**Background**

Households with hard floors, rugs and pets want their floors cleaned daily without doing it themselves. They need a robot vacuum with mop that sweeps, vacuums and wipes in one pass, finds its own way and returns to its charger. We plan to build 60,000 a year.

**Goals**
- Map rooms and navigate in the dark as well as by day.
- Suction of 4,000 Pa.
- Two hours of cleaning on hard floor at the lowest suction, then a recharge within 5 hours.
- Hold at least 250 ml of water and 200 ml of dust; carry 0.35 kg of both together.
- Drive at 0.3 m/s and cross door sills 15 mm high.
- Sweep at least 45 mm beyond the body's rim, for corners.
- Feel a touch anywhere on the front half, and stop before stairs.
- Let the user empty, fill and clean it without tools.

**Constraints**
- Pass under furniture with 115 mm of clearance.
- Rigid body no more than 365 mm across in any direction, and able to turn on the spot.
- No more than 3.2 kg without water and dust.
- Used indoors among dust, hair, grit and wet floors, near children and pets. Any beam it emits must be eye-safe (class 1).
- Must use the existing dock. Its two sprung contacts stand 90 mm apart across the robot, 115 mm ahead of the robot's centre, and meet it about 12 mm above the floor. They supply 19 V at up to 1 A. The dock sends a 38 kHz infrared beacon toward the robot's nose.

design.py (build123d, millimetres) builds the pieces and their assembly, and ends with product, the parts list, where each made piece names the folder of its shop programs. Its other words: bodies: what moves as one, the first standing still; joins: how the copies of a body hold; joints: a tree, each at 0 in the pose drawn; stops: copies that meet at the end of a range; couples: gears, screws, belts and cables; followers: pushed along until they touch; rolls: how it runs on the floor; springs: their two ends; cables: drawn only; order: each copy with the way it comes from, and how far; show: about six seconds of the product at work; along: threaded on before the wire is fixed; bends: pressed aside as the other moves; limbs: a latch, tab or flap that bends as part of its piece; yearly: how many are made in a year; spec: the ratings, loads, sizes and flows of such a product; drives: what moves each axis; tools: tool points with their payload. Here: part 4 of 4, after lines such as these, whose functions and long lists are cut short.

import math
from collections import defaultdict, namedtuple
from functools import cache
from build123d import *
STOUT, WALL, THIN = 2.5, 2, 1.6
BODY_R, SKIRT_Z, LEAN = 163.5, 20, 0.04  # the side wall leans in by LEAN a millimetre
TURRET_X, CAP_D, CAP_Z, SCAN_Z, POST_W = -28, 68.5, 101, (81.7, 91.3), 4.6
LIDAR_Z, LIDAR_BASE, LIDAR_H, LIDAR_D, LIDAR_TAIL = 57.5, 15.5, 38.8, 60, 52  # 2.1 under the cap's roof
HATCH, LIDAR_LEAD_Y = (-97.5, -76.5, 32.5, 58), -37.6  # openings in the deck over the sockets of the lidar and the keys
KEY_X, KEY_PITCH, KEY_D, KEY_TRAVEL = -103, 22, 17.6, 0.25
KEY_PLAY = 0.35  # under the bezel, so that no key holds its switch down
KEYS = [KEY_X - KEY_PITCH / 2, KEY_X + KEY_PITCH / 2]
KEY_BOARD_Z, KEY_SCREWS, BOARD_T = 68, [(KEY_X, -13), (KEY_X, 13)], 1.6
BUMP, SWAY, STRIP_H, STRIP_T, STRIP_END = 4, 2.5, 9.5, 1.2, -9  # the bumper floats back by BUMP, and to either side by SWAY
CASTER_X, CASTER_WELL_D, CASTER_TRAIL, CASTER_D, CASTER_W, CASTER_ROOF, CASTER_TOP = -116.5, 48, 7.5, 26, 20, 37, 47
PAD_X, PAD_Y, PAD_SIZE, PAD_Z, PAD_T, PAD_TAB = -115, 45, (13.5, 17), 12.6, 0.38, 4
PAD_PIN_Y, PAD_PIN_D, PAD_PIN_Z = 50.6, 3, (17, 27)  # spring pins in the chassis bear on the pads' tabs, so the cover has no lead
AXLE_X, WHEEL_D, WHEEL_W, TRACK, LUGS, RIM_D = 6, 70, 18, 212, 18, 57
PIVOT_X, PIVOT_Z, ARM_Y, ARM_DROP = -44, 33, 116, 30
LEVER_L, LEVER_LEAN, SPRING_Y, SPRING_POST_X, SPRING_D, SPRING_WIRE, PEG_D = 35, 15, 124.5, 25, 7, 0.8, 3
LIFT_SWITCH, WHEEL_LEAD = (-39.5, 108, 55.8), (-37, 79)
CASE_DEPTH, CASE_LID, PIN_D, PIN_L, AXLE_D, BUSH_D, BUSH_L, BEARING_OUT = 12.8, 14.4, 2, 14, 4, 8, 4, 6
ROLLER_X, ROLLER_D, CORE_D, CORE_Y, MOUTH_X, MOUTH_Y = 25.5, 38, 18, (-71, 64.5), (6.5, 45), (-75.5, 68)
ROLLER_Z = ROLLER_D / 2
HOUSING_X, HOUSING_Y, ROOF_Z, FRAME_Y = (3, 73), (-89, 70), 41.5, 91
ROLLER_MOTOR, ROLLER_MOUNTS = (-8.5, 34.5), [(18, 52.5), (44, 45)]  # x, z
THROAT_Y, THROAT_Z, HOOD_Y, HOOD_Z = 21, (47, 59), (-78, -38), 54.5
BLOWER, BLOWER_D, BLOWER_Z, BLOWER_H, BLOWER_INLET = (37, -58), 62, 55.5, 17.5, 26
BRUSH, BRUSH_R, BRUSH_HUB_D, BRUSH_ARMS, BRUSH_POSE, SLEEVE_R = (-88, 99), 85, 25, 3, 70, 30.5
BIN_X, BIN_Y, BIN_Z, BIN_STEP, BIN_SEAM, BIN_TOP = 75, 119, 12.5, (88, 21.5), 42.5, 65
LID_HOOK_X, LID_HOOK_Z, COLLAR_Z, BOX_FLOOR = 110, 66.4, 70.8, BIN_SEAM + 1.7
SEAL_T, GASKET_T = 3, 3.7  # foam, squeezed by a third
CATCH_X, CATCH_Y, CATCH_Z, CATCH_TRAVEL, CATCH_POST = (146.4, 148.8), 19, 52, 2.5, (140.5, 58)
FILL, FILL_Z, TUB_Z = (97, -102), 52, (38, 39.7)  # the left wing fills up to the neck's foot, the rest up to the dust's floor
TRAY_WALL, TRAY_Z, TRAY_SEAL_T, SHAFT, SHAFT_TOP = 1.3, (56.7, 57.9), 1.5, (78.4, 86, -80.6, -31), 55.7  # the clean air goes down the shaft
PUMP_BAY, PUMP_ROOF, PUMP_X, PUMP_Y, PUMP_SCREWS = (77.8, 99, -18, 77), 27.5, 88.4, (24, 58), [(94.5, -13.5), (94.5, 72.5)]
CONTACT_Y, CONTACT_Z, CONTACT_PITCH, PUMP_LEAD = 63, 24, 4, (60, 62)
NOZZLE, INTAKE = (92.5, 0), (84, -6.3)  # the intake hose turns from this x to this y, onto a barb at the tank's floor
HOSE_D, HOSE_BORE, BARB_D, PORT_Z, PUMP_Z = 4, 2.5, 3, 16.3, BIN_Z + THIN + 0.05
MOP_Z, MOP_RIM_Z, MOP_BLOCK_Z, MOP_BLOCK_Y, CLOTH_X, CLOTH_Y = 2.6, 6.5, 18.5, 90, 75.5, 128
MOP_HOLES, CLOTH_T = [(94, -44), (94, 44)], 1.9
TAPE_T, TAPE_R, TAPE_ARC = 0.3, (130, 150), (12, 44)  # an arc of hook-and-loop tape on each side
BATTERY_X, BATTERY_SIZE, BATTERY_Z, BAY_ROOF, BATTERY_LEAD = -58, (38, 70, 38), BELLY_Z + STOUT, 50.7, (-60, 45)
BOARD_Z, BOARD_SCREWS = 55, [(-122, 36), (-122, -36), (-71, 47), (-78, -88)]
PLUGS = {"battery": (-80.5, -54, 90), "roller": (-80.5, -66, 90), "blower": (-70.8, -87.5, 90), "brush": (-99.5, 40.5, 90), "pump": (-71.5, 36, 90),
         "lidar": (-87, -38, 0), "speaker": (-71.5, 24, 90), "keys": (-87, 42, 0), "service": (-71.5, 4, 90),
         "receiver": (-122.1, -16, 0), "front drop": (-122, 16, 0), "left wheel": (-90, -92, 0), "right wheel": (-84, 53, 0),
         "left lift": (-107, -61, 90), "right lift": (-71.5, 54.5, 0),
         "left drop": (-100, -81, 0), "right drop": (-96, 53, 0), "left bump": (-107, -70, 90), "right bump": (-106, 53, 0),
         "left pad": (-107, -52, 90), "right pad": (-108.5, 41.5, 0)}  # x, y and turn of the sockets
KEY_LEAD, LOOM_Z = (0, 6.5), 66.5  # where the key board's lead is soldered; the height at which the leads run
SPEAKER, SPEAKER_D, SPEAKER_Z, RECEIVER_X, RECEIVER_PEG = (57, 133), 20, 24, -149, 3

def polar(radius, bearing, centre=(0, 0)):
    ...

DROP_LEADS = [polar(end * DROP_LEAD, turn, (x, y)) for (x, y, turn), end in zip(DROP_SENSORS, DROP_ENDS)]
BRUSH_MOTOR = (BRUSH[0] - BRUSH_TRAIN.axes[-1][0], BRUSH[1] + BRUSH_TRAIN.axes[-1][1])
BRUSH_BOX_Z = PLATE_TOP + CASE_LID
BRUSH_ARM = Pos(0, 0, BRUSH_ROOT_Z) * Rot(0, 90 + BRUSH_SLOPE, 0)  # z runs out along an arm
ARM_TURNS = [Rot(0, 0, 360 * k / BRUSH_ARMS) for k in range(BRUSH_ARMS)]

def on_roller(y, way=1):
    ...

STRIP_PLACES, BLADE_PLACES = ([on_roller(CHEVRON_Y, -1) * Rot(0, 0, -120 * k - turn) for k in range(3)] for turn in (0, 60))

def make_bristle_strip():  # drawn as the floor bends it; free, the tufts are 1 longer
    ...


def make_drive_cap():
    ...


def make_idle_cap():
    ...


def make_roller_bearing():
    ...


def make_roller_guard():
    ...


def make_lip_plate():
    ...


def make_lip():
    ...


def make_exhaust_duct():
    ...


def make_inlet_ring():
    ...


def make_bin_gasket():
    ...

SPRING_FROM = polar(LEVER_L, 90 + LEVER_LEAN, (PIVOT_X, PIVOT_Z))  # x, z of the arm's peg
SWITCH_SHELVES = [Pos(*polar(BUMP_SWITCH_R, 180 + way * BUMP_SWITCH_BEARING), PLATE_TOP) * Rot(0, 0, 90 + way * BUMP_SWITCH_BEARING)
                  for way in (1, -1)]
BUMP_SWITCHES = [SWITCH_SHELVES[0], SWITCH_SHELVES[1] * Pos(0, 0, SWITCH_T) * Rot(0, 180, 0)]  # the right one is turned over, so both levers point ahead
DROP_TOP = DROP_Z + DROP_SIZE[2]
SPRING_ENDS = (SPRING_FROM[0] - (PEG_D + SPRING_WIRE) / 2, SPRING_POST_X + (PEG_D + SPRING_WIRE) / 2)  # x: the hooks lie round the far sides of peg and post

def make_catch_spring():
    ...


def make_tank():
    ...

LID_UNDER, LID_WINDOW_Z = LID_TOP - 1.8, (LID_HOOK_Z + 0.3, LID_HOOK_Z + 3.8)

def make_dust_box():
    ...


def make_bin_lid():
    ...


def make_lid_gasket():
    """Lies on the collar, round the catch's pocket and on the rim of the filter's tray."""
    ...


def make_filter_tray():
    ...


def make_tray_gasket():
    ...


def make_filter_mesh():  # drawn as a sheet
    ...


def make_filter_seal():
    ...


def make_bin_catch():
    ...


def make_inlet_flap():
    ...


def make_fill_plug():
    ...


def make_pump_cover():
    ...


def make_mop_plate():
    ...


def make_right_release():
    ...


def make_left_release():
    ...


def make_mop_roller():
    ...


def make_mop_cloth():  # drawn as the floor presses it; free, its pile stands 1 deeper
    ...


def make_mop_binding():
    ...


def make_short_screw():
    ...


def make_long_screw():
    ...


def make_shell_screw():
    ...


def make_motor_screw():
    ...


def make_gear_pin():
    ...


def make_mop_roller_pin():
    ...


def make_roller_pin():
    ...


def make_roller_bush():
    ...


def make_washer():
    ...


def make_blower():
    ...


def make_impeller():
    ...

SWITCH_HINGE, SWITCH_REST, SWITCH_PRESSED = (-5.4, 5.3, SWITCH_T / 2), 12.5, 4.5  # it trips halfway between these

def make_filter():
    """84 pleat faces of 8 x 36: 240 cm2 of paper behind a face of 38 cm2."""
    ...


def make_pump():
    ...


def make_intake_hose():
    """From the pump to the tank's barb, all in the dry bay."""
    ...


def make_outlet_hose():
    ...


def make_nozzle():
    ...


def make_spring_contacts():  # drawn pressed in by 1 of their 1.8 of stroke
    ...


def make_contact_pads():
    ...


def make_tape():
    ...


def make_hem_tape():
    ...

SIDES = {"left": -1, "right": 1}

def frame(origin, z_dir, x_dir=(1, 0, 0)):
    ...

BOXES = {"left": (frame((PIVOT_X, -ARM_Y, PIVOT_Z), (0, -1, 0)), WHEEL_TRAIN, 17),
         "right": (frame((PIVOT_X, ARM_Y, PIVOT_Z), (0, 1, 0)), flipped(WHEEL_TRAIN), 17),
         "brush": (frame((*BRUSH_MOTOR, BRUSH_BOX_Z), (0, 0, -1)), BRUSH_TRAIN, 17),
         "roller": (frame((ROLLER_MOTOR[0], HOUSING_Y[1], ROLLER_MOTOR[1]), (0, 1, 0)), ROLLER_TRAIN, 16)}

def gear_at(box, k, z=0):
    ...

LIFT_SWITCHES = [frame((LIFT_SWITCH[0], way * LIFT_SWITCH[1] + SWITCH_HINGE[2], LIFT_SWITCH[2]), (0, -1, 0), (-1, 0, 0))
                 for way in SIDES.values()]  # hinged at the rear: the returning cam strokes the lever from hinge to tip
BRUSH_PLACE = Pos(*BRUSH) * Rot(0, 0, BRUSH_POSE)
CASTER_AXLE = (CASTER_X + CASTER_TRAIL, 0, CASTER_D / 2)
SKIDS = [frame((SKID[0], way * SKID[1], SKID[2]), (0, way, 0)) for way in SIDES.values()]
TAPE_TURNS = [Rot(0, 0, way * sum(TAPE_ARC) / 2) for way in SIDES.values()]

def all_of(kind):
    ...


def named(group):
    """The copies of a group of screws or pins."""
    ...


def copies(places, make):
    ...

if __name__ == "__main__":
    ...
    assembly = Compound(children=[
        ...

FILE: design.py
        *copies(STRIP_PLACES, make_bristle_strip),  # Bristle strip
        on_roller(CORE_Y[1]) * make_drive_cap(),  # Drive cap-1
        on_roller(CORE_Y[0], -1) * make_idle_cap(),  # Idle cap-1
        on_roller(CORE_Y[0] + 2, -1) * make_roller_pin(),  # Roller pin-1
        on_roller(MOUTH_Y[0] + 0.1, -1) * make_roller_bearing(),  # Roller bearing-1
        on_roller(MOUTH_Y[0] + 0.1, -1) * make_roller_bush(),  # Roller bush-1
        Pos() * make_roller_guard(),  # Roller guard-1
        Pos() * make_lip(),  # Lip-1
        Pos() * make_lip_plate(),  # Lip plate-1
        Pos(*BLOWER, BLOWER_Z) * make_blower(),  # Blower-1
        Pos(*BLOWER, BLOWER_Z) * make_impeller(),  # Impeller-1
        Pos(*BLOWER, HOOD_Z) * make_inlet_ring(),  # Inlet ring-1
        Pos() * make_exhaust_duct(),  # Exhaust duct-1
        frame((HOUSING_X[1], 0, 0), (1, 0, 0), (0, 1, 0)) * make_bin_gasket(),  # Bin gasket-1
        Pos(HOUSING_X[1], CONTACT_Y, CONTACT_Z) * make_spring_contacts(),  # Spring contacts-1
        Pos() * make_tank(),  # Tank-1
        Pos() * make_dust_box(),  # Dust box-1
        Pos() * make_bin_lid(),  # Bin lid-1
        Pos() * make_bin_catch(),  # Bin catch-1
        Pos(CATCH_POST[0], 0, BOX_FLOOR) * make_catch_spring(),  # Catch spring-1
        Pos(CATCH_POST[0], 0, CATCH_POST[1] + 2.1) * make_washer(),  # Washer-1
        frame((BIN_X + 2.3, 0, 0), (1, 0, 0), (0, 1, 0)) * make_inlet_flap(),  # Inlet flap-1
        Pos() * make_filter_tray(),  # Filter tray-1
        Pos(0, 0, TRAY_Z[0] - TRAY_SEAL_T) * make_tray_gasket(),  # Tray gasket-1
        Pos() * make_filter_mesh(),  # Filter mesh-1
        Pos() * make_filter(),  # Filter-1
        Pos() * make_filter_seal(),  # Filter seal-1
        Pos(0, 0, LID_UNDER - SEAL_T) * make_lid_gasket(),  # Lid gasket-1
        Pos(*FILL, BIN_TOP - 1.5) * make_fill_plug(),  # Fill plug-1
        Pos(PUMP_X, PUMP_Y[0], PUMP_Z) * make_pump(),  # Pump-1
        Pos() * make_intake_hose(),  # Intake hose-1
        Pos() * make_outlet_hose(),  # Outlet hose-1
        Pos() * make_pump_cover(),  # Pump cover-1
        Pos(*NOZZLE, BIN_Z) * make_nozzle(),  # Nozzle-1
        Pos(BIN_X + 0.2, CONTACT_Y, CONTACT_Z) * make_contact_pads(),  # Contact pads-1
        Pos() * make_mop_plate(),  # Mop plate-1
        *copies(SKIDS, make_mop_roller),  # Mop roller
        *copies([place * Pos(0, 0, -4.2) for place in SKIDS], make_mop_roller_pin),  # Mop roller pin
        Pos() * make_left_release(),  # Left release-1
        Pos() * make_right_release(),  # Right release-1
        *copies([Pos(0, 0, MOP_Z - TAPE_T) * turn for turn in TAPE_TURNS], make_tape),  # Hook tape
        *copies([Pos(0, 0, MOP_Z - 2 * TAPE_T) * turn for turn in TAPE_TURNS], make_tape),  # Loop tape
        Pos(0, 0, MOP_Z - TAPE_T) * make_hem_tape(),  # Hook strip-1
        Pos(0, 0, MOP_Z - 2 * TAPE_T) * make_hem_tape(),  # Loop strip-1
        Pos(0, 0, MOP_Z - 2 * TAPE_T - CLOTH_T) * make_mop_cloth(),  # Mop cloth-1
        Pos() * make_mop_binding(),  # Mop binding-1
        *copies(all_of("Gear pin"), make_gear_pin),  # Gear pin
        *copies(all_of("Motor screw"), make_motor_screw),  # Motor screw
        *copies(all_of("Short screw"), make_short_screw),  # Short screw
        *copies(all_of("Long screw"), make_long_screw),  # Long screw
        *copies(all_of("Shell screw"), make_shell_screw),  # Shell screw
    ])


WHITE, GREY, BLACK, DARK, COPPER = "#f1f1f1 plastic", "#9a9c9e plastic", "black plastic", "#3a3a3c plastic", "#c4897a paint"
MADE = {
    ("ABS", WHITE): ["Chassis", "Upper shell", "Top disc", "Bumper retainer", "Bottom cover", "Left wheel cover", "Right wheel cover", "Motor cover",
                     "Roller housing", "Roller guard", "Lip plate", "Drive cap", "Idle cap", "Bin lid", "Mop plate"],
    ("PC-ABS", WHITE): ["Bumper", "Turret cap"],
    ("ABS", COPPER): ["Key", "Key bezel"],
    ("ABS", GREY): ["Tank", "Dust box", "Pump cover", "Filter tray"],
    ("ABS", BLACK): ["Wheel hub", "Roller core"],
    ("acetal (POM)", DARK): ["Bin catch"],
    ("PC", BLACK): ["Bumper window"],
    ("PP", BLACK): ["Exhaust duct"],
    ("PA6-GF30", BLACK): ["Left arm case", "Left arm lid", "Right arm case", "Right arm lid", "Roller gear case", "Roller gear lid",
                          "Brush gear case", "Brush gear lid"],
    ("acetal (POM)", "white plastic"): ["Motor pinion", "Roller pinion", "Second gear", "Roller gear", "Roller bearing"],
    ("acetal (POM)", BLACK): ["Caster fork", "Caster roller", "Mop roller"],
    ("acetal (POM)", "#7c7e80 plastic"): ["Left release", "Right release"],
    ("PA6", "#e6dfc8 plastic"): ["First gear", "Axle gear", "Brush gear", "Roller idler"],
    ("PA6", BLACK): ["Side brush"],
    ("TPU", "black rubber"): ["Tyre"],
    ("rubber NBR", "#a4a4a4 plastic"): ["Bumper strip"],
    ("rubber NBR", "black rubber"): ["Roller blade", "Lip"],
    ("silicone", "#c8c8c8 plastic"): ["Inlet flap", "Fill plug"],
    ("foam", "black rubber"): ["Inlet ring", "Bin gasket", "Lid gasket", "Tray gasket", "Battery pad"],
    ("fabric", "#b4b9bd fabric"): ["Mop cloth"],
    ("fabric", "#8e9db8 fabric"): ["Mop binding"],
    ("cold-heading steel C10C", "steel"): ["Wheel axle", "Caster stem"],
    ("spring steel", "steel"): ["Wheel spring"],
    ("stainless steel 304", "stainless steel"): ["Catch spring"],
    ("stainless spring steel 301", "stainless steel"): ["Bumper leaf"],
    ("brass C260", "nickel"): ["Charging pad"],
    ("FR4", "green"): ["Main board", "Key board"]}
pieces = {name: {"folder": name.lower().replace(" ", "_"), "material": material, "finish": finish} for (material, finish),
          names in MADE.items() for name in names}
pieces["Bumper leaf"]["flexible"] = pieces["Inlet flap"]["flexible"] = pieces["Charging pad"]["set"] = True


def bought(name, material, finish, grams, **more):
    return {"bought": name, "material": material, "finish": finish, "grams": grams, **more}


def face_threads(pitch):
    return [{"male": False, "d": 2.5, "pitch": 0.45, "from": [x, 0, 0], "to": [x, 0, -3]} for x in (-pitch / 2, pitch / 2)]


WHEEL_MOTOR = "brushed DC motor 370, 12 V, 6000 rpm, stall 1.4 A and 0.02 N m, two M2.5 at 17, with knurled shaft and Hall encoder"
BRUSH_MOTOR_NAME = "brushed DC motor 310, 12 V, 9500 rpm, stall 0.6 A and 0.004 N m, two M2.5 at 17, with knurled shaft and thermal protector"
ROLLER_MOTOR_NAME = "brushed DC motor 385, 12 V 10 W, 9500 rpm, stall 0.05 N m, with knurled shaft"
LIDAR = "360 degree triangulation lidar with motor and belt, 5 V 1.2 W, class 1"
BLOWER_NAME = "centrifugal blower with brushless motor 14.4 V 35 W, 4000 Pa, with driver and speed signal"
FILTER = "pleated HEPA filter cassette 110 x 40 x 10, class E11, with a foam edge 2 x 7"
MICROSWITCH, TACT, TAPE = "lever microswitch 12.8 x 6.5, 3 A, solder pins", "tact switch 6 mm square, 5 high, 1.6 N", "hook-and-loop tape 20 x 98, die-cut to an arc"
HEM = "hook-and-loop tape 10 x 248"
pieces |= {
    "Short screw": {"bought": "TAPPING 2.2x6.5"}, "Long screw": {"bought": "TAPPING 2.2x9.5"}, "Shell screw": {"bought": "TAPPING 2.9x9.5"},
    "Motor screw": {"bought": "ISO7045 M2.5x4"},  # set with thread locker
    "Roller pin": {"bought": "ISO2338 3x10"}, "Washer": {"bought": "ISO7089 M2.5"},
    **{name: {"bought": f"ISO2338 {PIN_D}x{length}"} for name, length in (("Gear pin", PIN_L), ("Caster axle", 28), ("Mop roller pin", 8))},
    "Axle bush": bought("sintered bronze bush 4 x 8 x 4", "sintered bronze", "bronze", 1),
    "Roller bush": bought("sintered bronze bush 3 x 6 x 4", "sintered bronze", "bronze", 0.6),
    "Wheel motor": bought(WHEEL_MOTOR, "steel", "zinc steel", 54, threads=face_threads(17)),
    "Wheel motor shaft": bought(WHEEL_MOTOR, "steel", "steel", 1),
    "Brush motor": bought(BRUSH_MOTOR_NAME, "steel", "zinc steel", 28, threads=face_threads(17)),
    "Brush motor shaft": bought(BRUSH_MOTOR_NAME, "steel", "steel", 0.6),
    "Roller motor": bought(ROLLER_MOTOR_NAME, "steel", "zinc steel", 75, threads=face_threads(16)),
    "Roller motor shaft": bought(ROLLER_MOTOR_NAME, "steel", "steel", 1.5),
    "Lidar base": bought(LIDAR, "ABS", BLACK, 88), "Lidar head": bought(LIDAR, "ABS", "#1c1c1e plastic", 55),
    "Blower": bought(BLOWER_NAME, "PBT-GF30", BLACK, 95), "Impeller": bought(BLOWER_NAME, "PBT-GF30", DARK, 20),
    "Battery": bought("lithium-ion battery pack 14.4 V 2900 mAh, four 18650 cells, with protection board, thermistor and socket", "PVC",
                      "#2f62b8 plastic", 200),
    "Drop sensor": bought("infrared drop sensor module 3.3 V, with clips", "PC", "#202022 plastic", 4),
    "Dock receiver": bought("twin infrared receiver module 38 kHz 3.3 V", "PC", BLACK, 2),
    "Microswitch": bought(MICROSWITCH, "PBT-GF30", BLACK, 0.5),
    "Microswitch lever": bought(MICROSWITCH, "stainless steel 301", "stainless steel", 0.1),
    "Key switch": bought(TACT, "PA6", BLACK, 0.25), "Key plunger": bought(TACT, "acetal (POM)", "grey plastic", 0.03),
    "Speaker": bought("small loudspeaker 20 x 4, 8 ohm, 0.5 W", "steel", "zinc steel", 2.5),
    "Filter": bought(FILTER, "PP", "white plastic", 12), "Filter seal": bought(FILTER, "foam", "black rubber", 0.4),
    "Filter mesh": bought("nylon filter mesh 110 x 40, 0.2 openings", "PA6", "white plastic", 0.4),
    "Pump": bought("miniature diaphragm water pump 5 V 0.6 W, 60 ml/min, 3 mm barbs", "PP", "white plastic", 18),
    "Nozzle": bought("barbed hose elbow 3 mm with check valve", "ABS", "white plastic", 0.3),
    "Intake hose": bought("silicone hose 2.5 x 4 x 41", "silicone", "white plastic", 0.4),
    "Outlet hose": bought("silicone hose 2.5 x 4 x 20", "silicone", "white plastic", 0.2),
    "Spring contacts": bought("spring-pin connector, 2 poles, 1 A", "PBT-GF30", BLACK, 0.5),
    "Pad pin": bought("spring-loaded contact pin 3 x 12, 2 A, with solder cup", "brass C360", "gold", 0.4),
    "Contact pads": bought("contact pad connector, 2 poles, 1 A", "PBT-GF30", "brass", 0.4),
    "Bristle tuft": bought("nylon bristle tuft 3 x 66", "PA6", "#6e6e6e plastic", 0.4, flexible=True),
    "Bristle strip": bought("tufted nylon brush strip 130 x 11", "PA6", "#34303a plastic", 2, flexible=True),
    "Hook tape": bought(TAPE, "PA6", "white plastic", 0.4), "Loop tape": bought(TAPE, "fabric", "white plastic", 0.4),
    "Hook strip": bought(HEM, "PA6", "white plastic", 0.6), "Loop strip": bought(HEM, "fabric", "white plastic", 0.6)}

X, Y, Z, BACK, LEFT, DOWN = [1, 0, 0], [0, 1, 0], [0, 0, 1], [-1, 0, 0], [0, -1, 0], [0, 0, -1]
bodies, joints, couples, joins, stops, followers, springs, drives = {"frame": ["Chassis-1"]}, [], [], [], [], [], [], []


def several(name, *numbers):
    return [f"{name}-{k}" for k in numbers]


def joint(name, kind, on, members, at, axis, **more):
    bodies[name] = members
    joints.append({"name": name, "type": kind, "on": on, "moves": name, "at": list(at), "axis": list(axis), **more})


def joined(how, host, *guests):
    joins.extend([guest, host, how] for guest in guests)


def gearing(box, on, output, axis, gears):
    """The hinges and meshes of a train. gears: (joint, copies) from the motor on; the last is the output's gear."""
    for k in reversed(range(len(gears) - 1)):
        (name, members), (leader, led), (_, pinion, wheel) = gears[k], gears[k + 1], BOXES[box][1].stages[k]
        joint(name, "hinge", on, members, gear_at(box, k).position, axis)
        couples.append({"follows": name, "drive": leader or output, "ratio": -wheel / pinion, "between": [members[0], led[0]]})


def put(way, travel, *names, **more):
    return {"put": list(names), "from": list(way), "travel": travel, **more}


def group(name, first, *steps):
    return {"group": name, "steps": [{"put": [first]}, *steps]}


def gearbox_steps(box, case, motor, pinion, gears, lid, out, bushes=()):
    """out: the way from the motor to the lid."""
    back = [-v for v in out]
    return [*bushes, put(back, 50, *motor), put(out, 20, *named(f"{box} motor")), put(out, 20, pinion), put(out, 20, *named(f"{box} pins")),
            *[put(out, 45, gear) for gear in gears], put(out, 25, lid), put(out, 15, *named(f"{box} lid"))]


wheel_steps = []

for n, (side, way) in enumerate(SIDES.items(), 1):
    arm, wheel, title, out = f"{side} arm", f"{side} wheel", side.capitalize(), [0, way, 0]
    case, lid, bushes, inward = f"{title} arm case-1", f"{title} arm lid-1", several("Axle bush", 2 * n - 1, 2 * n), [0, -way, 0]
    joint(arm, "hinge", "frame", [case, lid, f"Wheel motor-{n}", *bushes, *named(f"{side} lid"), *named(f"{side} motor"), *named(f"{side} pins")],
          (PIVOT_X, way * ARM_Y, PIVOT_Z), Y, range=[0, ARM_DROP], lifted=True)
    joint(wheel, "hinge", arm, [f"{part}-{n}" for part in ("Wheel axle", "Axle gear", "Wheel hub", "Tyre")],
          (AXLE_X, way * TRACK / 2, WHEEL_D / 2), LEFT)
    gearing(side, arm, wheel, LEFT,
            [(f"{side} rotor", [f"Motor pinion-{n}", f"Wheel motor shaft-{n}"]), (f"{side} first gear", [f"First gear-{n}"]),
             (f"{side} second gear", [f"Second gear-{n}"]), (None, [f"Axle gear-{n}"])])
    joined("press", case, *bushes, *named(f"{side} pins"))
    joined("press", f"Wheel axle-{n}", f"Axle gear-{n}", f"Wheel hub-{n}")
    joined("press", f"Wheel motor shaft-{n}", f"Motor pinion-{n}")
    joined("overmould", f"Wheel hub-{n}", f"Tyre-{n}")
    stops.extend({"joint": arm, "at": at, "between": [piece, "Chassis-1"]} for at, piece in ((0, lid), (ARM_DROP, case)))
    springs.append({"copy": f"Wheel spring-{n}", "from": [arm, [SPRING_ENDS[0], way * SPRING_Y, SPRING_FROM[1]]],
                    "to": ["frame", [SPRING_ENDS[1], way * SPRING_Y, SPRING_FROM[1]]]})
    drives.append({"joint": wheel, "by": [f"Wheel motor-{n}", f"Wheel motor shaft-{n}"], "rated": 0.16, "peak": 0.8, "speed": 510})  # 0.31 m/s
    for name, place, number, cam, travel in ((f"{side} bump switch", BUMP_SWITCHES[n - 1], n, "Bumper-1", [0, SWITCH_REST - 0.5]),
                                             (f"{side} lift switch", LIFT_SWITCHES[n - 1], n + 2, case,
                                              [SWITCH_PRESSED - SWITCH_REST, SWITCH_PRESSED - 2])):
        joint(name, "hinge", "frame", [f"Microswitch lever-{number}"], (place * Pos(SWITCH_HINGE)).position, -Plane(place).z_dir, range=travel)
        followers.append({"joint": name, "between": [f"Microswitch lever-{number}", cam], "toward": -1})
    joint(("power key", "home key")[n - 1], "slide", "frame", [f"Key-{n}", f"Key plunger-{n}"], (KEYS[n - 1], 0, 80), DOWN,
          range=[-KEY_PLAY, KEY_TRAVEL])  # the key only lies on its plunger
    joined("solder", "Key board-1", f"Key switch-{n}")
    joined("stake", "Bottom cover-1", f"Charging pad-{n}")  # its tabs are folded over
    joined("snap", "Tank-1", f"{title} release-1")
    joint(f"{side} mop roller", "hinge", "bin", [f"Mop roller-{n}"], SKIDS[n - 1].position, LEFT)
    joined("glue", "Mop plate-1", f"Mop roller pin-{n}")  # pushed home in its blind seat, and locked by a drop on its outer end
    joined("glue", "Mop plate-1", f"Hook tape-{n}")
    joined("sew", "Mop cloth-1", f"Loop tape-{n}")
    wheel_steps += [group(f"{side} axle", f"Axle gear-{n}", put(out, 35, f"Wheel axle-{n}")),
                    group(wheel, f"Wheel hub-{n}", {"put": [f"Tyre-{n}"], "from": inward, "travel": 25}),
                    group(arm, case, *gearbox_steps(side, case, (f"Wheel motor-{n}", f"Wheel motor shaft-{n}"), f"Motor pinion-{n}",
                                                    [f"First gear-{n}", f"Second gear-{n}", f"@{side} axle"], lid, out,
                                                    [put(inward, 10, bushes[0]), put(out, 15, bushes[1])]), put(inward, 25, f"@{wheel}")),
                    put(DOWN, 80, f"@{arm}"), put(Z, 20, f"Wheel spring-{n}")]

BLADES, STRIPS, TUFTS = several("Roller blade", 1, 2, 3), several("Bristle strip", 1, 2, 3), several("Bristle tuft", 1, 2, 3)
joint("roller", "hinge", "frame", ["Roller core-1", "Drive cap-1", "Idle cap-1", "Roller pin-1", "Roller gear-1", *BLADES, *STRIPS],
      (ROLLER_X, 0, ROLLER_Z), LEFT)  # sweeps back to the lip, and to the middle
gearing("roller", "frame", "roller", LEFT,
        [("roller rotor", ["Roller pinion-1", "Roller motor shaft-1"]), ("roller idler", ["Roller idler-1"]), (None, ["Roller gear-1"])])
joint("side brush", "hinge", "frame", ["Side brush-1", "Brush gear-1", *TUFTS], (*BRUSH, 10), Z)  # a square carries the torque, the snap only the weight
gearing("brush", "frame", "side brush", Z,
        [("brush rotor", ["Motor pinion-3", "Brush motor shaft-1"]), ("brush first gear", ["First gear-3"]), ("brush second gear", ["Second gear-3"]),
         (None, ["Brush gear-1"])])
joint("lidar", "hinge", "frame", ["Lidar head-1"], (TURRET_X, 0, LIDAR_Z), Z)
joint("blower", "hinge", "frame", ["Impeller-1"], (*BLOWER, BLOWER_Z), DOWN)
joint("caster swivel", "hinge", "frame", ["Caster fork-1", "Caster stem-1", "Caster axle-1"], (CASTER_X, 0, CASTER_ROOF), Z)
joint("caster roller", "hinge", "caster swivel", ["Caster roller-1"], CASTER_AXLE, LEFT)
joint("bumper", "slide", "frame", ["Bumper-1", "Bumper strip-1", "Bumper window-1", "Bumper retainer-1", *named("retainer")], (-BODY_R, 0, 50), X,
      range=[0, BUMP])  # a knock on a flank also drives that end in and back along its ramp; only the straight stroke is listed
joint("bin", "slide", "frame",
      [*[f"{name}-1" for name in ("Tank", "Dust box", "Bin lid", "Washer", "Catch spring", "Inlet flap", "Filter", "Filter seal", "Lid gasket",
                                  "Filter tray", "Tray gasket", "Filter mesh", "Hook strip", "Loop strip",
                                  "Fill plug", "Pump", "Intake hose", "Outlet hose", "Pump cover", "Nozzle", "Contact pads", "Mop plate",
                                  "Left release", "Right release", "Mop cloth", "Mop binding")],
                                *several("Hook tape", 1, 2), *several("Loop tape", 1, 2), *several("Mop roller pin", 1, 2), *named("catch"),
                                *named("pump cover"), *named("releases")], (BIN_X, 0, BIN_SEAM), X, range=[0, 100], comes_out=True,
      after={"bin catch": CATCH_TRAVEL})
joint("bin catch", "slide", "bin", ["Bin catch-1"], (CATCH_X[1], 0, CATCH_Z), DOWN, range=[0, CATCH_TRAVEL])
stops += [{"joint": "bumper", "at": at, "between": [piece, "Chassis-1"]} for at, piece in ((0, "Bumper retainer-1"), (BUMP, "Bumper-1"))]
stops += [{"joint": "bin catch", "at": 0, "between": ["Bin catch-1", "Washer-1"]},
          {"joint": "bin catch", "at": CATCH_TRAVEL, "between": ["Bin catch-1", "Dust box-1"]}]
springs.append({"copy": "Catch spring-1", "from": ["bin", [CATCH_POST[0], 0, BOX_FLOOR]], "to": ["bin catch", [CATCH_POST[0], 0, CATCH_POST[1]]]})
drives += [{"joint": "roller", "by": ["Roller motor-1", "Roller motor shaft-1"], "rated": 0.045, "peak": 0.27, "speed": 7500},
           {"joint": "side brush", "by": ["Brush motor-1", "Brush motor shaft-1"], "rated": 0.035, "peak": 0.17, "speed": 840},
           {"joint": "lidar", "by": ["Lidar base-1", "Lidar head-1"], "rated": 0.003, "peak": 0.01, "speed": 2160},
           {"joint": "blower", "by": ["Blower-1", "Impeller-1"], "rated": 0.012, "peak": 0.02, "speed": 132000}]
joined("snap", "Upper shell-1", "Top disc-1")
joined("glue", "Bumper-1", "Bumper strip-1", "Bumper window-1")
joined("snap", "Chassis-1", *several("Drop sensor", 1, 2, 3))
joined("glue", "Chassis-1", *several("Microswitch", 1, 2, 3, 4), "Dock receiver-1", "Speaker-1")
joined("press", "Caster fork-1", "Caster stem-1", "Caster axle-1")
joined("press", "Brush gear case-1", *named("brush pins"))
joined("press", "Brush motor shaft-1", "Motor pinion-3")
joined("glue", "Side brush-1", *TUFTS)
joined("snap", "Brush gear-1", "Side brush-1")
joined("press", "Roller gear case-1", *named("roller pins"))
joined("press", "Roller motor shaft-1", "Roller pinion-1")
joined("snap", "Roller core-1", *BLADES, *STRIPS)
joined("glue", "Roller core-1", "Drive cap-1", "Idle cap-1")
joined("press", "Idle cap-1", "Roller pin-1")
joined("press", "Roller bearing-1", "Roller bush-1")
joined("snap", "Roller housing-1", "Roller guard-1")
joined("glue", "Roller housing-1", "Inlet ring-1", "Bin gasket-1", "Spring contacts-1")
joined("press", "Blower-1", "Exhaust duct-1")
joined("weld", "Tank-1", "Dust box-1")  # on a hot plate; both rims are drawn as they are after it
joined("snap", "Dust box-1", "Bin lid-1")
joined("snap", "Dust box-1", "Inlet flap-1", "Fill plug-1")
joined("glue", "Bin lid-1", "Lid gasket-1")
joined("glue", "Filter tray-1", "Tray gasket-1", "Filter mesh-1")
joined("glue", "Battery-1", *several("Battery pad", 1, 2))
joined("glue", "Chassis-1", *several("Pad pin", 1, 2))  # under their flanges, as their springs push them upward
joined("glue", "Mop plate-1", "Hook strip-1")
joined("glue", "Pump cover-1", "Nozzle-1")
joined("press", "Pump-1", "Intake hose-1", "Outlet hose-1")
joined("press", "Tank-1", "Intake hose-1")
joined("glue", "Tank-1", "Contact pads-1")
joined("sew", "Mop cloth-1", "Mop binding-1", "Loop strip-1")


def off_roller(turn):
    """Square to the roller's axis."""
    across, down = polar(1, turn)
    return [across, 0, -down]


order = [
    {"put": ["Chassis-1"]}, put(DOWN, 25, *several("Drop sensor", 1, 2, 3)), put(Z, 40, "Dock receiver-1"), put(Z, 60, "Speaker-1"),
    put(Z, 60, *several("Pad pin", 1, 2)), *[step for n in (1, 2, 3, 4) for step in [put(Z, 55, f"Microswitch-{n}", f"Microswitch lever-{n}")]],
    put(BACK, 20, *several("Bumper leaf", 1, 2)), put(BACK, 15, *named("leaves")),
    group("roller drive", "Roller gear case-1",
          *gearbox_steps("roller", "Roller gear case-1", ("Roller motor-1", "Roller motor shaft-1"), "Roller pinion-1",
                         ["Roller idler-1", "Roller gear-1"], "Roller gear lid-1", Y)),
    group("housing", "Roller housing-1", put(Y, 75, "@roller drive"), put(Y, 25, *named("roller box")), put(X, 10, "Spring contacts-1"),
          put(Z, 10, "Inlet ring-1")),
    put(DOWN, 70, "@housing"), put(DOWN, 15, *named("housing")), put(X, 15, "Bin gasket-1"),
    *wheel_steps, put(DOWN, 30, "Left wheel cover-1", "Right wheel cover-1"), put(DOWN, 20, *named("wheel covers")),
    {"group": "blower", "steps": [{"put": ["Blower-1", "Impeller-1"]}, put(LEFT, 10, "Exhaust duct-1")]}, put(Z, 45, "@blower"),
    put(Z, 25, *named("blower")),
    group("brush drive", "Brush gear case-1",
          *gearbox_steps("brush", "Brush gear case-1", ("Brush motor-1", "Brush motor shaft-1"), "Motor pinion-3",
                         ["First gear-3", "Second gear-3", "Brush gear-1"], "Brush gear lid-1", DOWN)),
    put(Z, 70, "@brush drive"), put(Z, 40, *named("brush box")),
    group("caster", "Caster fork-1", put(DOWN, 25, "Caster roller-1"), put(Y, 40, "Caster axle-1")), put(DOWN, 40, "@caster"),
    put(Z, 45, "Caster stem-1"),
    put(Z, 25, "Main board-1"), put(Z, 25, *named("board")),
    group("pump cover", "Pump cover-1", put(Z, 10, "Nozzle-1"), put(Y, 10, "Outlet hose-1")),
    group("mop", "Mop plate-1",
          *[{"put": [f"{side.capitalize()} release-1"], "path": [[-0.4, -way * 1.2, 0], [0, 0, 20]]} for side, way in SIDES.items()],
          put(DOWN, 15, *several("Mop roller", 1, 2)), put(LEFT, 20, "Mop roller pin-1"), put(Y, 20, "Mop roller pin-2"),
          put(Z, 15, *named("releases")), put(DOWN, 5, *several("Hook tape", 1, 2), "Hook strip-1"),
          group("cloth", "Mop cloth-1", put(DOWN, 5, "Mop binding-1"), put(Z, 5, *several("Loop tape", 1, 2), "Loop strip-1")), put(DOWN, 10, "@cloth")),
    group("bin", "Tank-1", put(DOWN, 20, "Pump-1"), {"put": ["Intake hose-1"], "in_place": "threaded"}, put(Z, 15, "Dust box-1"),
          put(DOWN, 20, "Contact pads-1"), put(DOWN, 20, "@pump cover"), put(DOWN, 15, *named("pump cover")), put(Z, 10, "Fill plug-1"),
          {"put": ["Inlet flap-1"], "path": [[4, 0, 0], [0, 0, 30]]},
          group("tray", "Filter tray-1", put(DOWN, 5, "Tray gasket-1"), put(Z, 20, "Filter mesh-1"), put(Z, 20, "Filter-1", "Filter seal-1")),
          put(Z, 25, "@tray"), put(Z, 35, "Catch spring-1"),
          put(Z, 35, "Bin catch-1"), put(Z, 20, "Washer-1"), put(Z, 20, *named("catch")), group("lid", "Bin lid-1", put(DOWN, 15, "Lid gasket-1")),
          put(Z, 20, "@lid"), put(DOWN, 25, "@mop")),
    put(X, 100, "@bin"),
    group("key board", "Key board-1", put(Z, 10, "Key switch-1", "Key plunger-1"), put(Z, 10, "Key switch-2", "Key plunger-2")),
    group("shell", "Upper shell-1", put(DOWN, 20, "@key board"), put(DOWN, 15, *named("key board"))), put(Z, 70, "@shell"),
    put(DOWN, 60, *named("shell")),
    put(Z, 30, "Lidar base-1", "Lidar head-1"), put(Z, 30, *named("lidar")), put(Z, 30, "Turret cap-1"), put(Z, 20, *named("cap")),
    put(Z, 15, *several("Key", 1, 2)), put(Z, 15, "Key bezel-1"),
    group("battery", "Battery-1", put(BACK, 5, "Battery pad-1"), put(X, 5, "Battery pad-2")), put(DOWN, 45, "@battery"),
    group("bottom cover", "Bottom cover-1", put(DOWN, 10, *several("Charging pad", 1, 2))),
    put(DOWN, 25, "@bottom cover"), put(DOWN, 20, *named("bottom cover")),
    put(DOWN, 10, "Motor cover-1"), put(DOWN, 15, *named("motor cover")),
    group("bumper", "Bumper-1", put(X, 20, "Bumper window-1"), put(BACK, 20, "Bumper strip-1")), put(Z, 70, "@bumper"),
    put(DOWN, 20, "Bumper retainer-1"), put(DOWN, 15, *named("retainer")),
    put(Z, 35, "Top disc-1"),
    group("roller", "Roller core-1",
          *[put(off_roller(120 * k + turn), 20, name) for names, turn in ((BLADES, 60), (STRIPS, 0)) for k, name in enumerate(names)],
          put(Y, 10, "Drive cap-1"), put(LEFT, 10, "Idle cap-1"), put(LEFT, 15, "Roller pin-1"),
          group("roller bearing", "Roller bearing-1", put(Y, 10, "Roller bush-1")), put(LEFT, 10, "@roller bearing")),
    {"put": ["@roller"], "path": [[0, -5.3, 0], [0, 0, -45]]},
    group("guard", "Roller guard-1", put(DOWN, 10, "Lip-1"), put(DOWN, 10, "Lip plate-1"), put(DOWN, 15, *named("lip"))), put(DOWN, 30, "@guard"),
    group("side brush", "Side brush-1", *[put(Plane(BRUSH_PLACE * turn * BRUSH_ARM).z_dir, 15, tuft) for turn, tuft in zip(ARM_TURNS, TUFTS)]),
    put(DOWN, 15, "@side brush")]


def wire(d, finish, points, first="frame", rest="frame"):
    """Straight runs between the points, joined by bends of a little over three diameters."""
    ways = [(b - a).normalized() for a, b in zip(points, points[1:])]
    through = [(points[0], ways[0])]
    for corner, before, after in zip(points[1:], ways, ways[1:]):
        reach = 3.6 * d * math.tan(math.radians(before.get_angle(after)) / 2)
        through += [(corner - before * reach, before), (corner + after * reach, after)]
    through.append((points[-1], ways[-1]))
    return {"d": d, "finish": finish,
            "through": [[rest if k else first, [round(v, 2) for v in at], [round(v, 3) for v in way]] for k, (at, way) in enumerate(through)]}


def pair(d, colour):
    """A coloured and a black wire side by side: the finish of each, and how far it lies from their middle."""
    return [(finish, Vector(1, 1, 1) * aside * d) for finish, aside in ((colour, -0.4), ("black rubber", 0.4))]


# Where a lead's supply and return enter its socket, from the socket's middle
SOCKET_PINS = {"battery": (-3.96, 3.96), "blower": (-3.75, -1.25), "roller": (-1.98, 1.98), "wheel": (-4, -2), "lidar": (-2.25, -0.75),
               "receiver": (-1.88, -0.63), "keys": (-3, 3), "drop": (-2, 0), "brush": (-1.25, 1.25), "pad": (-1.25, 0), "lift": (-0.75, 0.75),
               "bump": (-0.75, 0.75), "speaker": (-0.63, 0.63)}


def to_board(plug, d, colour, *corners, **more):
    """A lead that ends from above in its socket; corners without a height lie in the loom."""
    x, y, turn = PLUGS[plug]
    pins = [polar(along, turn, (x, y)) for along in SOCKET_PINS.get(plug.split()[-1], (-1, 1))]
    return [wire(d, finish, [*(Vector((*corner, LOOM_Z)[:3]) + aside for corner in corners), Vector(*pin, LOOM_Z + aside.Z),
                             Vector(*pin, BOARD_Z + BOARD_T + 1)], **more)
            for pin, (finish, aside) in zip(pins, pair(d, colour))]


# Rails, all from the main board:
#   pack, 14.4 V (12 to 16.8), 8 A slow fuse, 10 A plug: 4.5 A with all drives at their ratings, 7.8 A with the roller jammed; battery lead, with the thermistor
#   motors, 14.4 V behind a MOSFET that the controller opens when the robot is lifted or the power key is pressed
#   logic, from the pack or the dock through a diode each, behind a latch: the power key or the dock switches it on, the controller holds it or lets go;
#     off, the pack gives about 0.1 mA, and a flat robot starts from its dock
#   5 V 3 A step-down converter: lidar 0.25 A, pump 0.12 A; 3.3 V 0.8 A regulator: both controllers, gyro, amplifier, sensors, encoders
#   dock, 19 V 1 A, by the pads' spring pins to a stand-alone charger: trickle, 0.7 A, 16.8 V, end of charge and temperature, all without firmware
#   the 12 V motors are pulsed from the motor rail to a mean of 12 V at most
# Power at the lowest of four suction levels: blower 6, roller 4.5, wheels 3, side brush 0.8, lidar 1.3, pump and electronics 1.9, in all 17.5 W,
#   which is 2.4 hours of the pack's 42 Wh; at the drives' ratings (4000 Pa on carpet) it is 65 W and 39 minutes
# Drives: each wheel motor on a DRV8871 bridge (limited to 1.4 A), its Hall encoder on a counter input, by a 5-wire lead; roller motor (4.3 A at stall) on a
#   MOSFET with a 5 V gate driver, a shunt with its amplifier, a self-resetting fuse and a 10 A plug;
#   side brush motor and pump (through the spring contacts) on a MOSFET each, by 2-wire leads; blower (2.5 A) and lidar have drivers of their own, and 4-wire leads
# Inputs: three drop sensors and the dock receiver (3 and 4 wires), two bumper and two lift switches (2 wires), the key board (4 wires); the speaker is on a PAM8302
# The leads of the lidar and the keys are plugged through the deck's hatches once the shell is on; the service socket programs both controllers
# The 10 A sockets of the battery and the roller lie flat and face the rear
# Plugs: JST VH for battery and roller, XH for blower and side brush, EH for the charging pads, ZH for lidar and switches, PH for wheels, pump, drop
#   sensors, keys and service, Molex PicoBlade for speaker and receiver; only leads of one kind have the same series and pin count
# Each lead to the main board ends in its keyed plug; it is drawn without it, and as its supply and its return only
POWER, SIGNAL = "#c0281e plastic", "#e8e8e0 plastic"
cables = [
    *to_board("battery", 2.2, POWER, (BATTERY_LEAD[0], -BATTERY_SIZE[1] / 2, BATTERY_LEAD[1]), (BATTERY_LEAD[0], -44, BATTERY_LEAD[1]),
              (BATTERY_LEAD[0], -44, 28), (-50, -58, 28), (-50, -58)),  # the loop lets the pack out below, to be unplugged
    *to_board("blower", 1.6, POWER, (BLOWER[0] - BLOWER_D / 2, BLOWER[1]), (-12, BLOWER[1]), (-45, -72)),
    *to_board("roller", 1.6, POWER, (ROLLER_MOTOR[0], HOUSING_Y[1] - 39.3, ROLLER_MOTOR[1]), (ROLLER_MOTOR[0], 20, ROLLER_MOTOR[1]),
              (ROLLER_MOTOR[0], 20, 53), (-20, -52, 53), (-38, -66, 59), (-56, -66)),
    *to_board("brush", 1.2, POWER, (*BRUSH_MOTOR, BRUSH_BOX_Z + 20), BRUSH_MOTOR),
    *to_board("pump", 1, POWER, (HOUSING_X[1] - 4, PUMP_LEAD[1], CONTACT_Z), (*PUMP_LEAD, CONTACT_Z), PUMP_LEAD, (18, 75), (-69, 75)),
    *to_board("speaker", 1, SIGNAL, (SPEAKER[0], SPEAKER[1] - 9.4, SPEAKER_Z + 1), (SPEAKER[0], SPEAKER[1] - 9.4), (55, 87), (-60, 87)),
    *to_board("lidar", 1, SIGNAL, (-33, -29.5), (-33, LIDAR_LEAD_Y), (-77, LIDAR_LEAD_Y)),
    *to_board("keys", 1.2, SIGNAL, (KEY_X + KEY_LEAD[0], KEY_LEAD[1], KEY_BOARD_Z), (KEY_X + KEY_LEAD[0], KEY_LEAD[1], 62), (-88, -10, 62), (-79, 2, 63),
              (-82, 24)),  # the loop lets the plug be drawn up through its hatch before the shell comes down
    *to_board("receiver", 1, SIGNAL, (RECEIVER_X, 0, DROP_TOP + THIN + 19), (RECEIVER_X, 0)),
    *to_board("front drop", 1.1, SIGNAL, (*DROP_LEADS[0], DROP_TOP), DROP_LEADS[0]),
    *[wire(1, finish, [aside + (x, y, CONTACT_Z) for x, y in ((BIN_X + 3, CONTACT_Y), (PUMP_X, CONTACT_Y), (PUMP_X, PUMP_Y[1]))], "bin", "bin")
      for finish, aside in pair(1, POWER)]]
for n, (side, way) in enumerate(SIDES.items()):
    wheel, lift, drop = (WHEEL_LEAD[0], way * WHEEL_LEAD[1]), (LIFT_SWITCH[0] - 5.08, way * LIFT_SWITCH[1]), DROP_LEADS[2 - n]
    bump = (SWITCH_SHELVES[n] * Pos(way * 5.08, -4, 3.5)).position
    cables += [*to_board(f"{side} wheel", 1.6, POWER, (*wheel, 40), (*wheel, 54), (wheel[0] - 2, wheel[1] + way * 4), (-66, way * 83),
                         first=f"{side} arm"),
               *to_board(f"{side} lift", 1, SIGNAL, (*lift, LIFT_SWITCH[2] + 5), lift),
               *to_board(f"{side} drop", 1.1, SIGNAL, (*drop, DROP_TOP), drop, (-58, way * 130.3), (-70, way * 120)),
               *to_board(f"{side} bump", 1, SIGNAL, tuple(bump), (bump.X, bump.Y), (-105, way * 88)),
               to_board(f"{side} pad", 1.3, POWER, (PAD_X, way * PAD_PIN_Y, PAD_PIN_Z[1]), (PAD_X, way * PAD_PIN_Y, 40),
                        (PAD_X - 0.5, way * (PAD_PIN_Y + 11)))[n]]

product = {
    "name": "Robot vacuum with mop", "yearly": 60000, "pieces": pieces, "bodies": bodies, "joins": joins, "joints": joints, "stops": stops,
    "couples": couples, "followers": followers, "springs": springs, "drives": drives,
    "limbs": [{"name": "inlet flap", "of": "Inlet flap-1", "box": [[-THROAT_Y - 3, THROAT_Z[0] - 2, -1], [THROAT_Y + 3, THROAT_Z[1] + 1, 2]],
               "at": [BIN_X + 2.7, 0, THROAT_Z[1] + 1], "axis": LEFT, "range": [0, 60]}],  # the suction opens it
    "bends": [[f"Bumper leaf-{n}", "Bumper-1"] for n in (1, 2)],
    "rolls": {"along": BACK, "wheels": [["left wheel", "Tyre-1"], ["right wheel", "Tyre-2"], ["caster roller", "Caster roller-1"]]},
    "tools": [{"on": "Tank-1", "at": [115, 0, 30], "payload_kg": 0.35}],  # 310 ml of water, and the dust
    "cables": cables, "order": order,
    "show": [{"move": {"lidar": 720, "roller": 720, "side brush": 360, "blower": 1440}, "seconds": 0.9},
             {"move": {"roll": 300, "lidar": 2160, "roller": 2880, "side brush": 1080, "blower": 5040}, "seconds": 2.2, "steady": True},
             {"move": {"bumper": BUMP}, "seconds": 0.3},
             {"move": {"roll": 150, "bumper": 0, "caster swivel": 180, "lidar": 2880, "roller": 3960, "side brush": 1440, "blower": 7200},
              "seconds": 1.2, "steady": True},
             {"move": {"bin catch": CATCH_TRAVEL}, "seconds": 0.3}, {"move": {"bin": 70}, "seconds": 0.8},
             {"move": {"left arm": ARM_DROP, "right arm": ARM_DROP}, "seconds": 0.6}],
    "spec": {"size": [2 * BODY_R + 3, None, CAP_Z], "grams": 2800, "volts": 14.4, "watts": 19, "run_hours": 2,
             "flows": [{"of": "air", "bar": 0.04, "in": [38, 0, 40], "out": [60, -137, 54], "open": {"inlet flap": 60}, "bore": 12}]}}
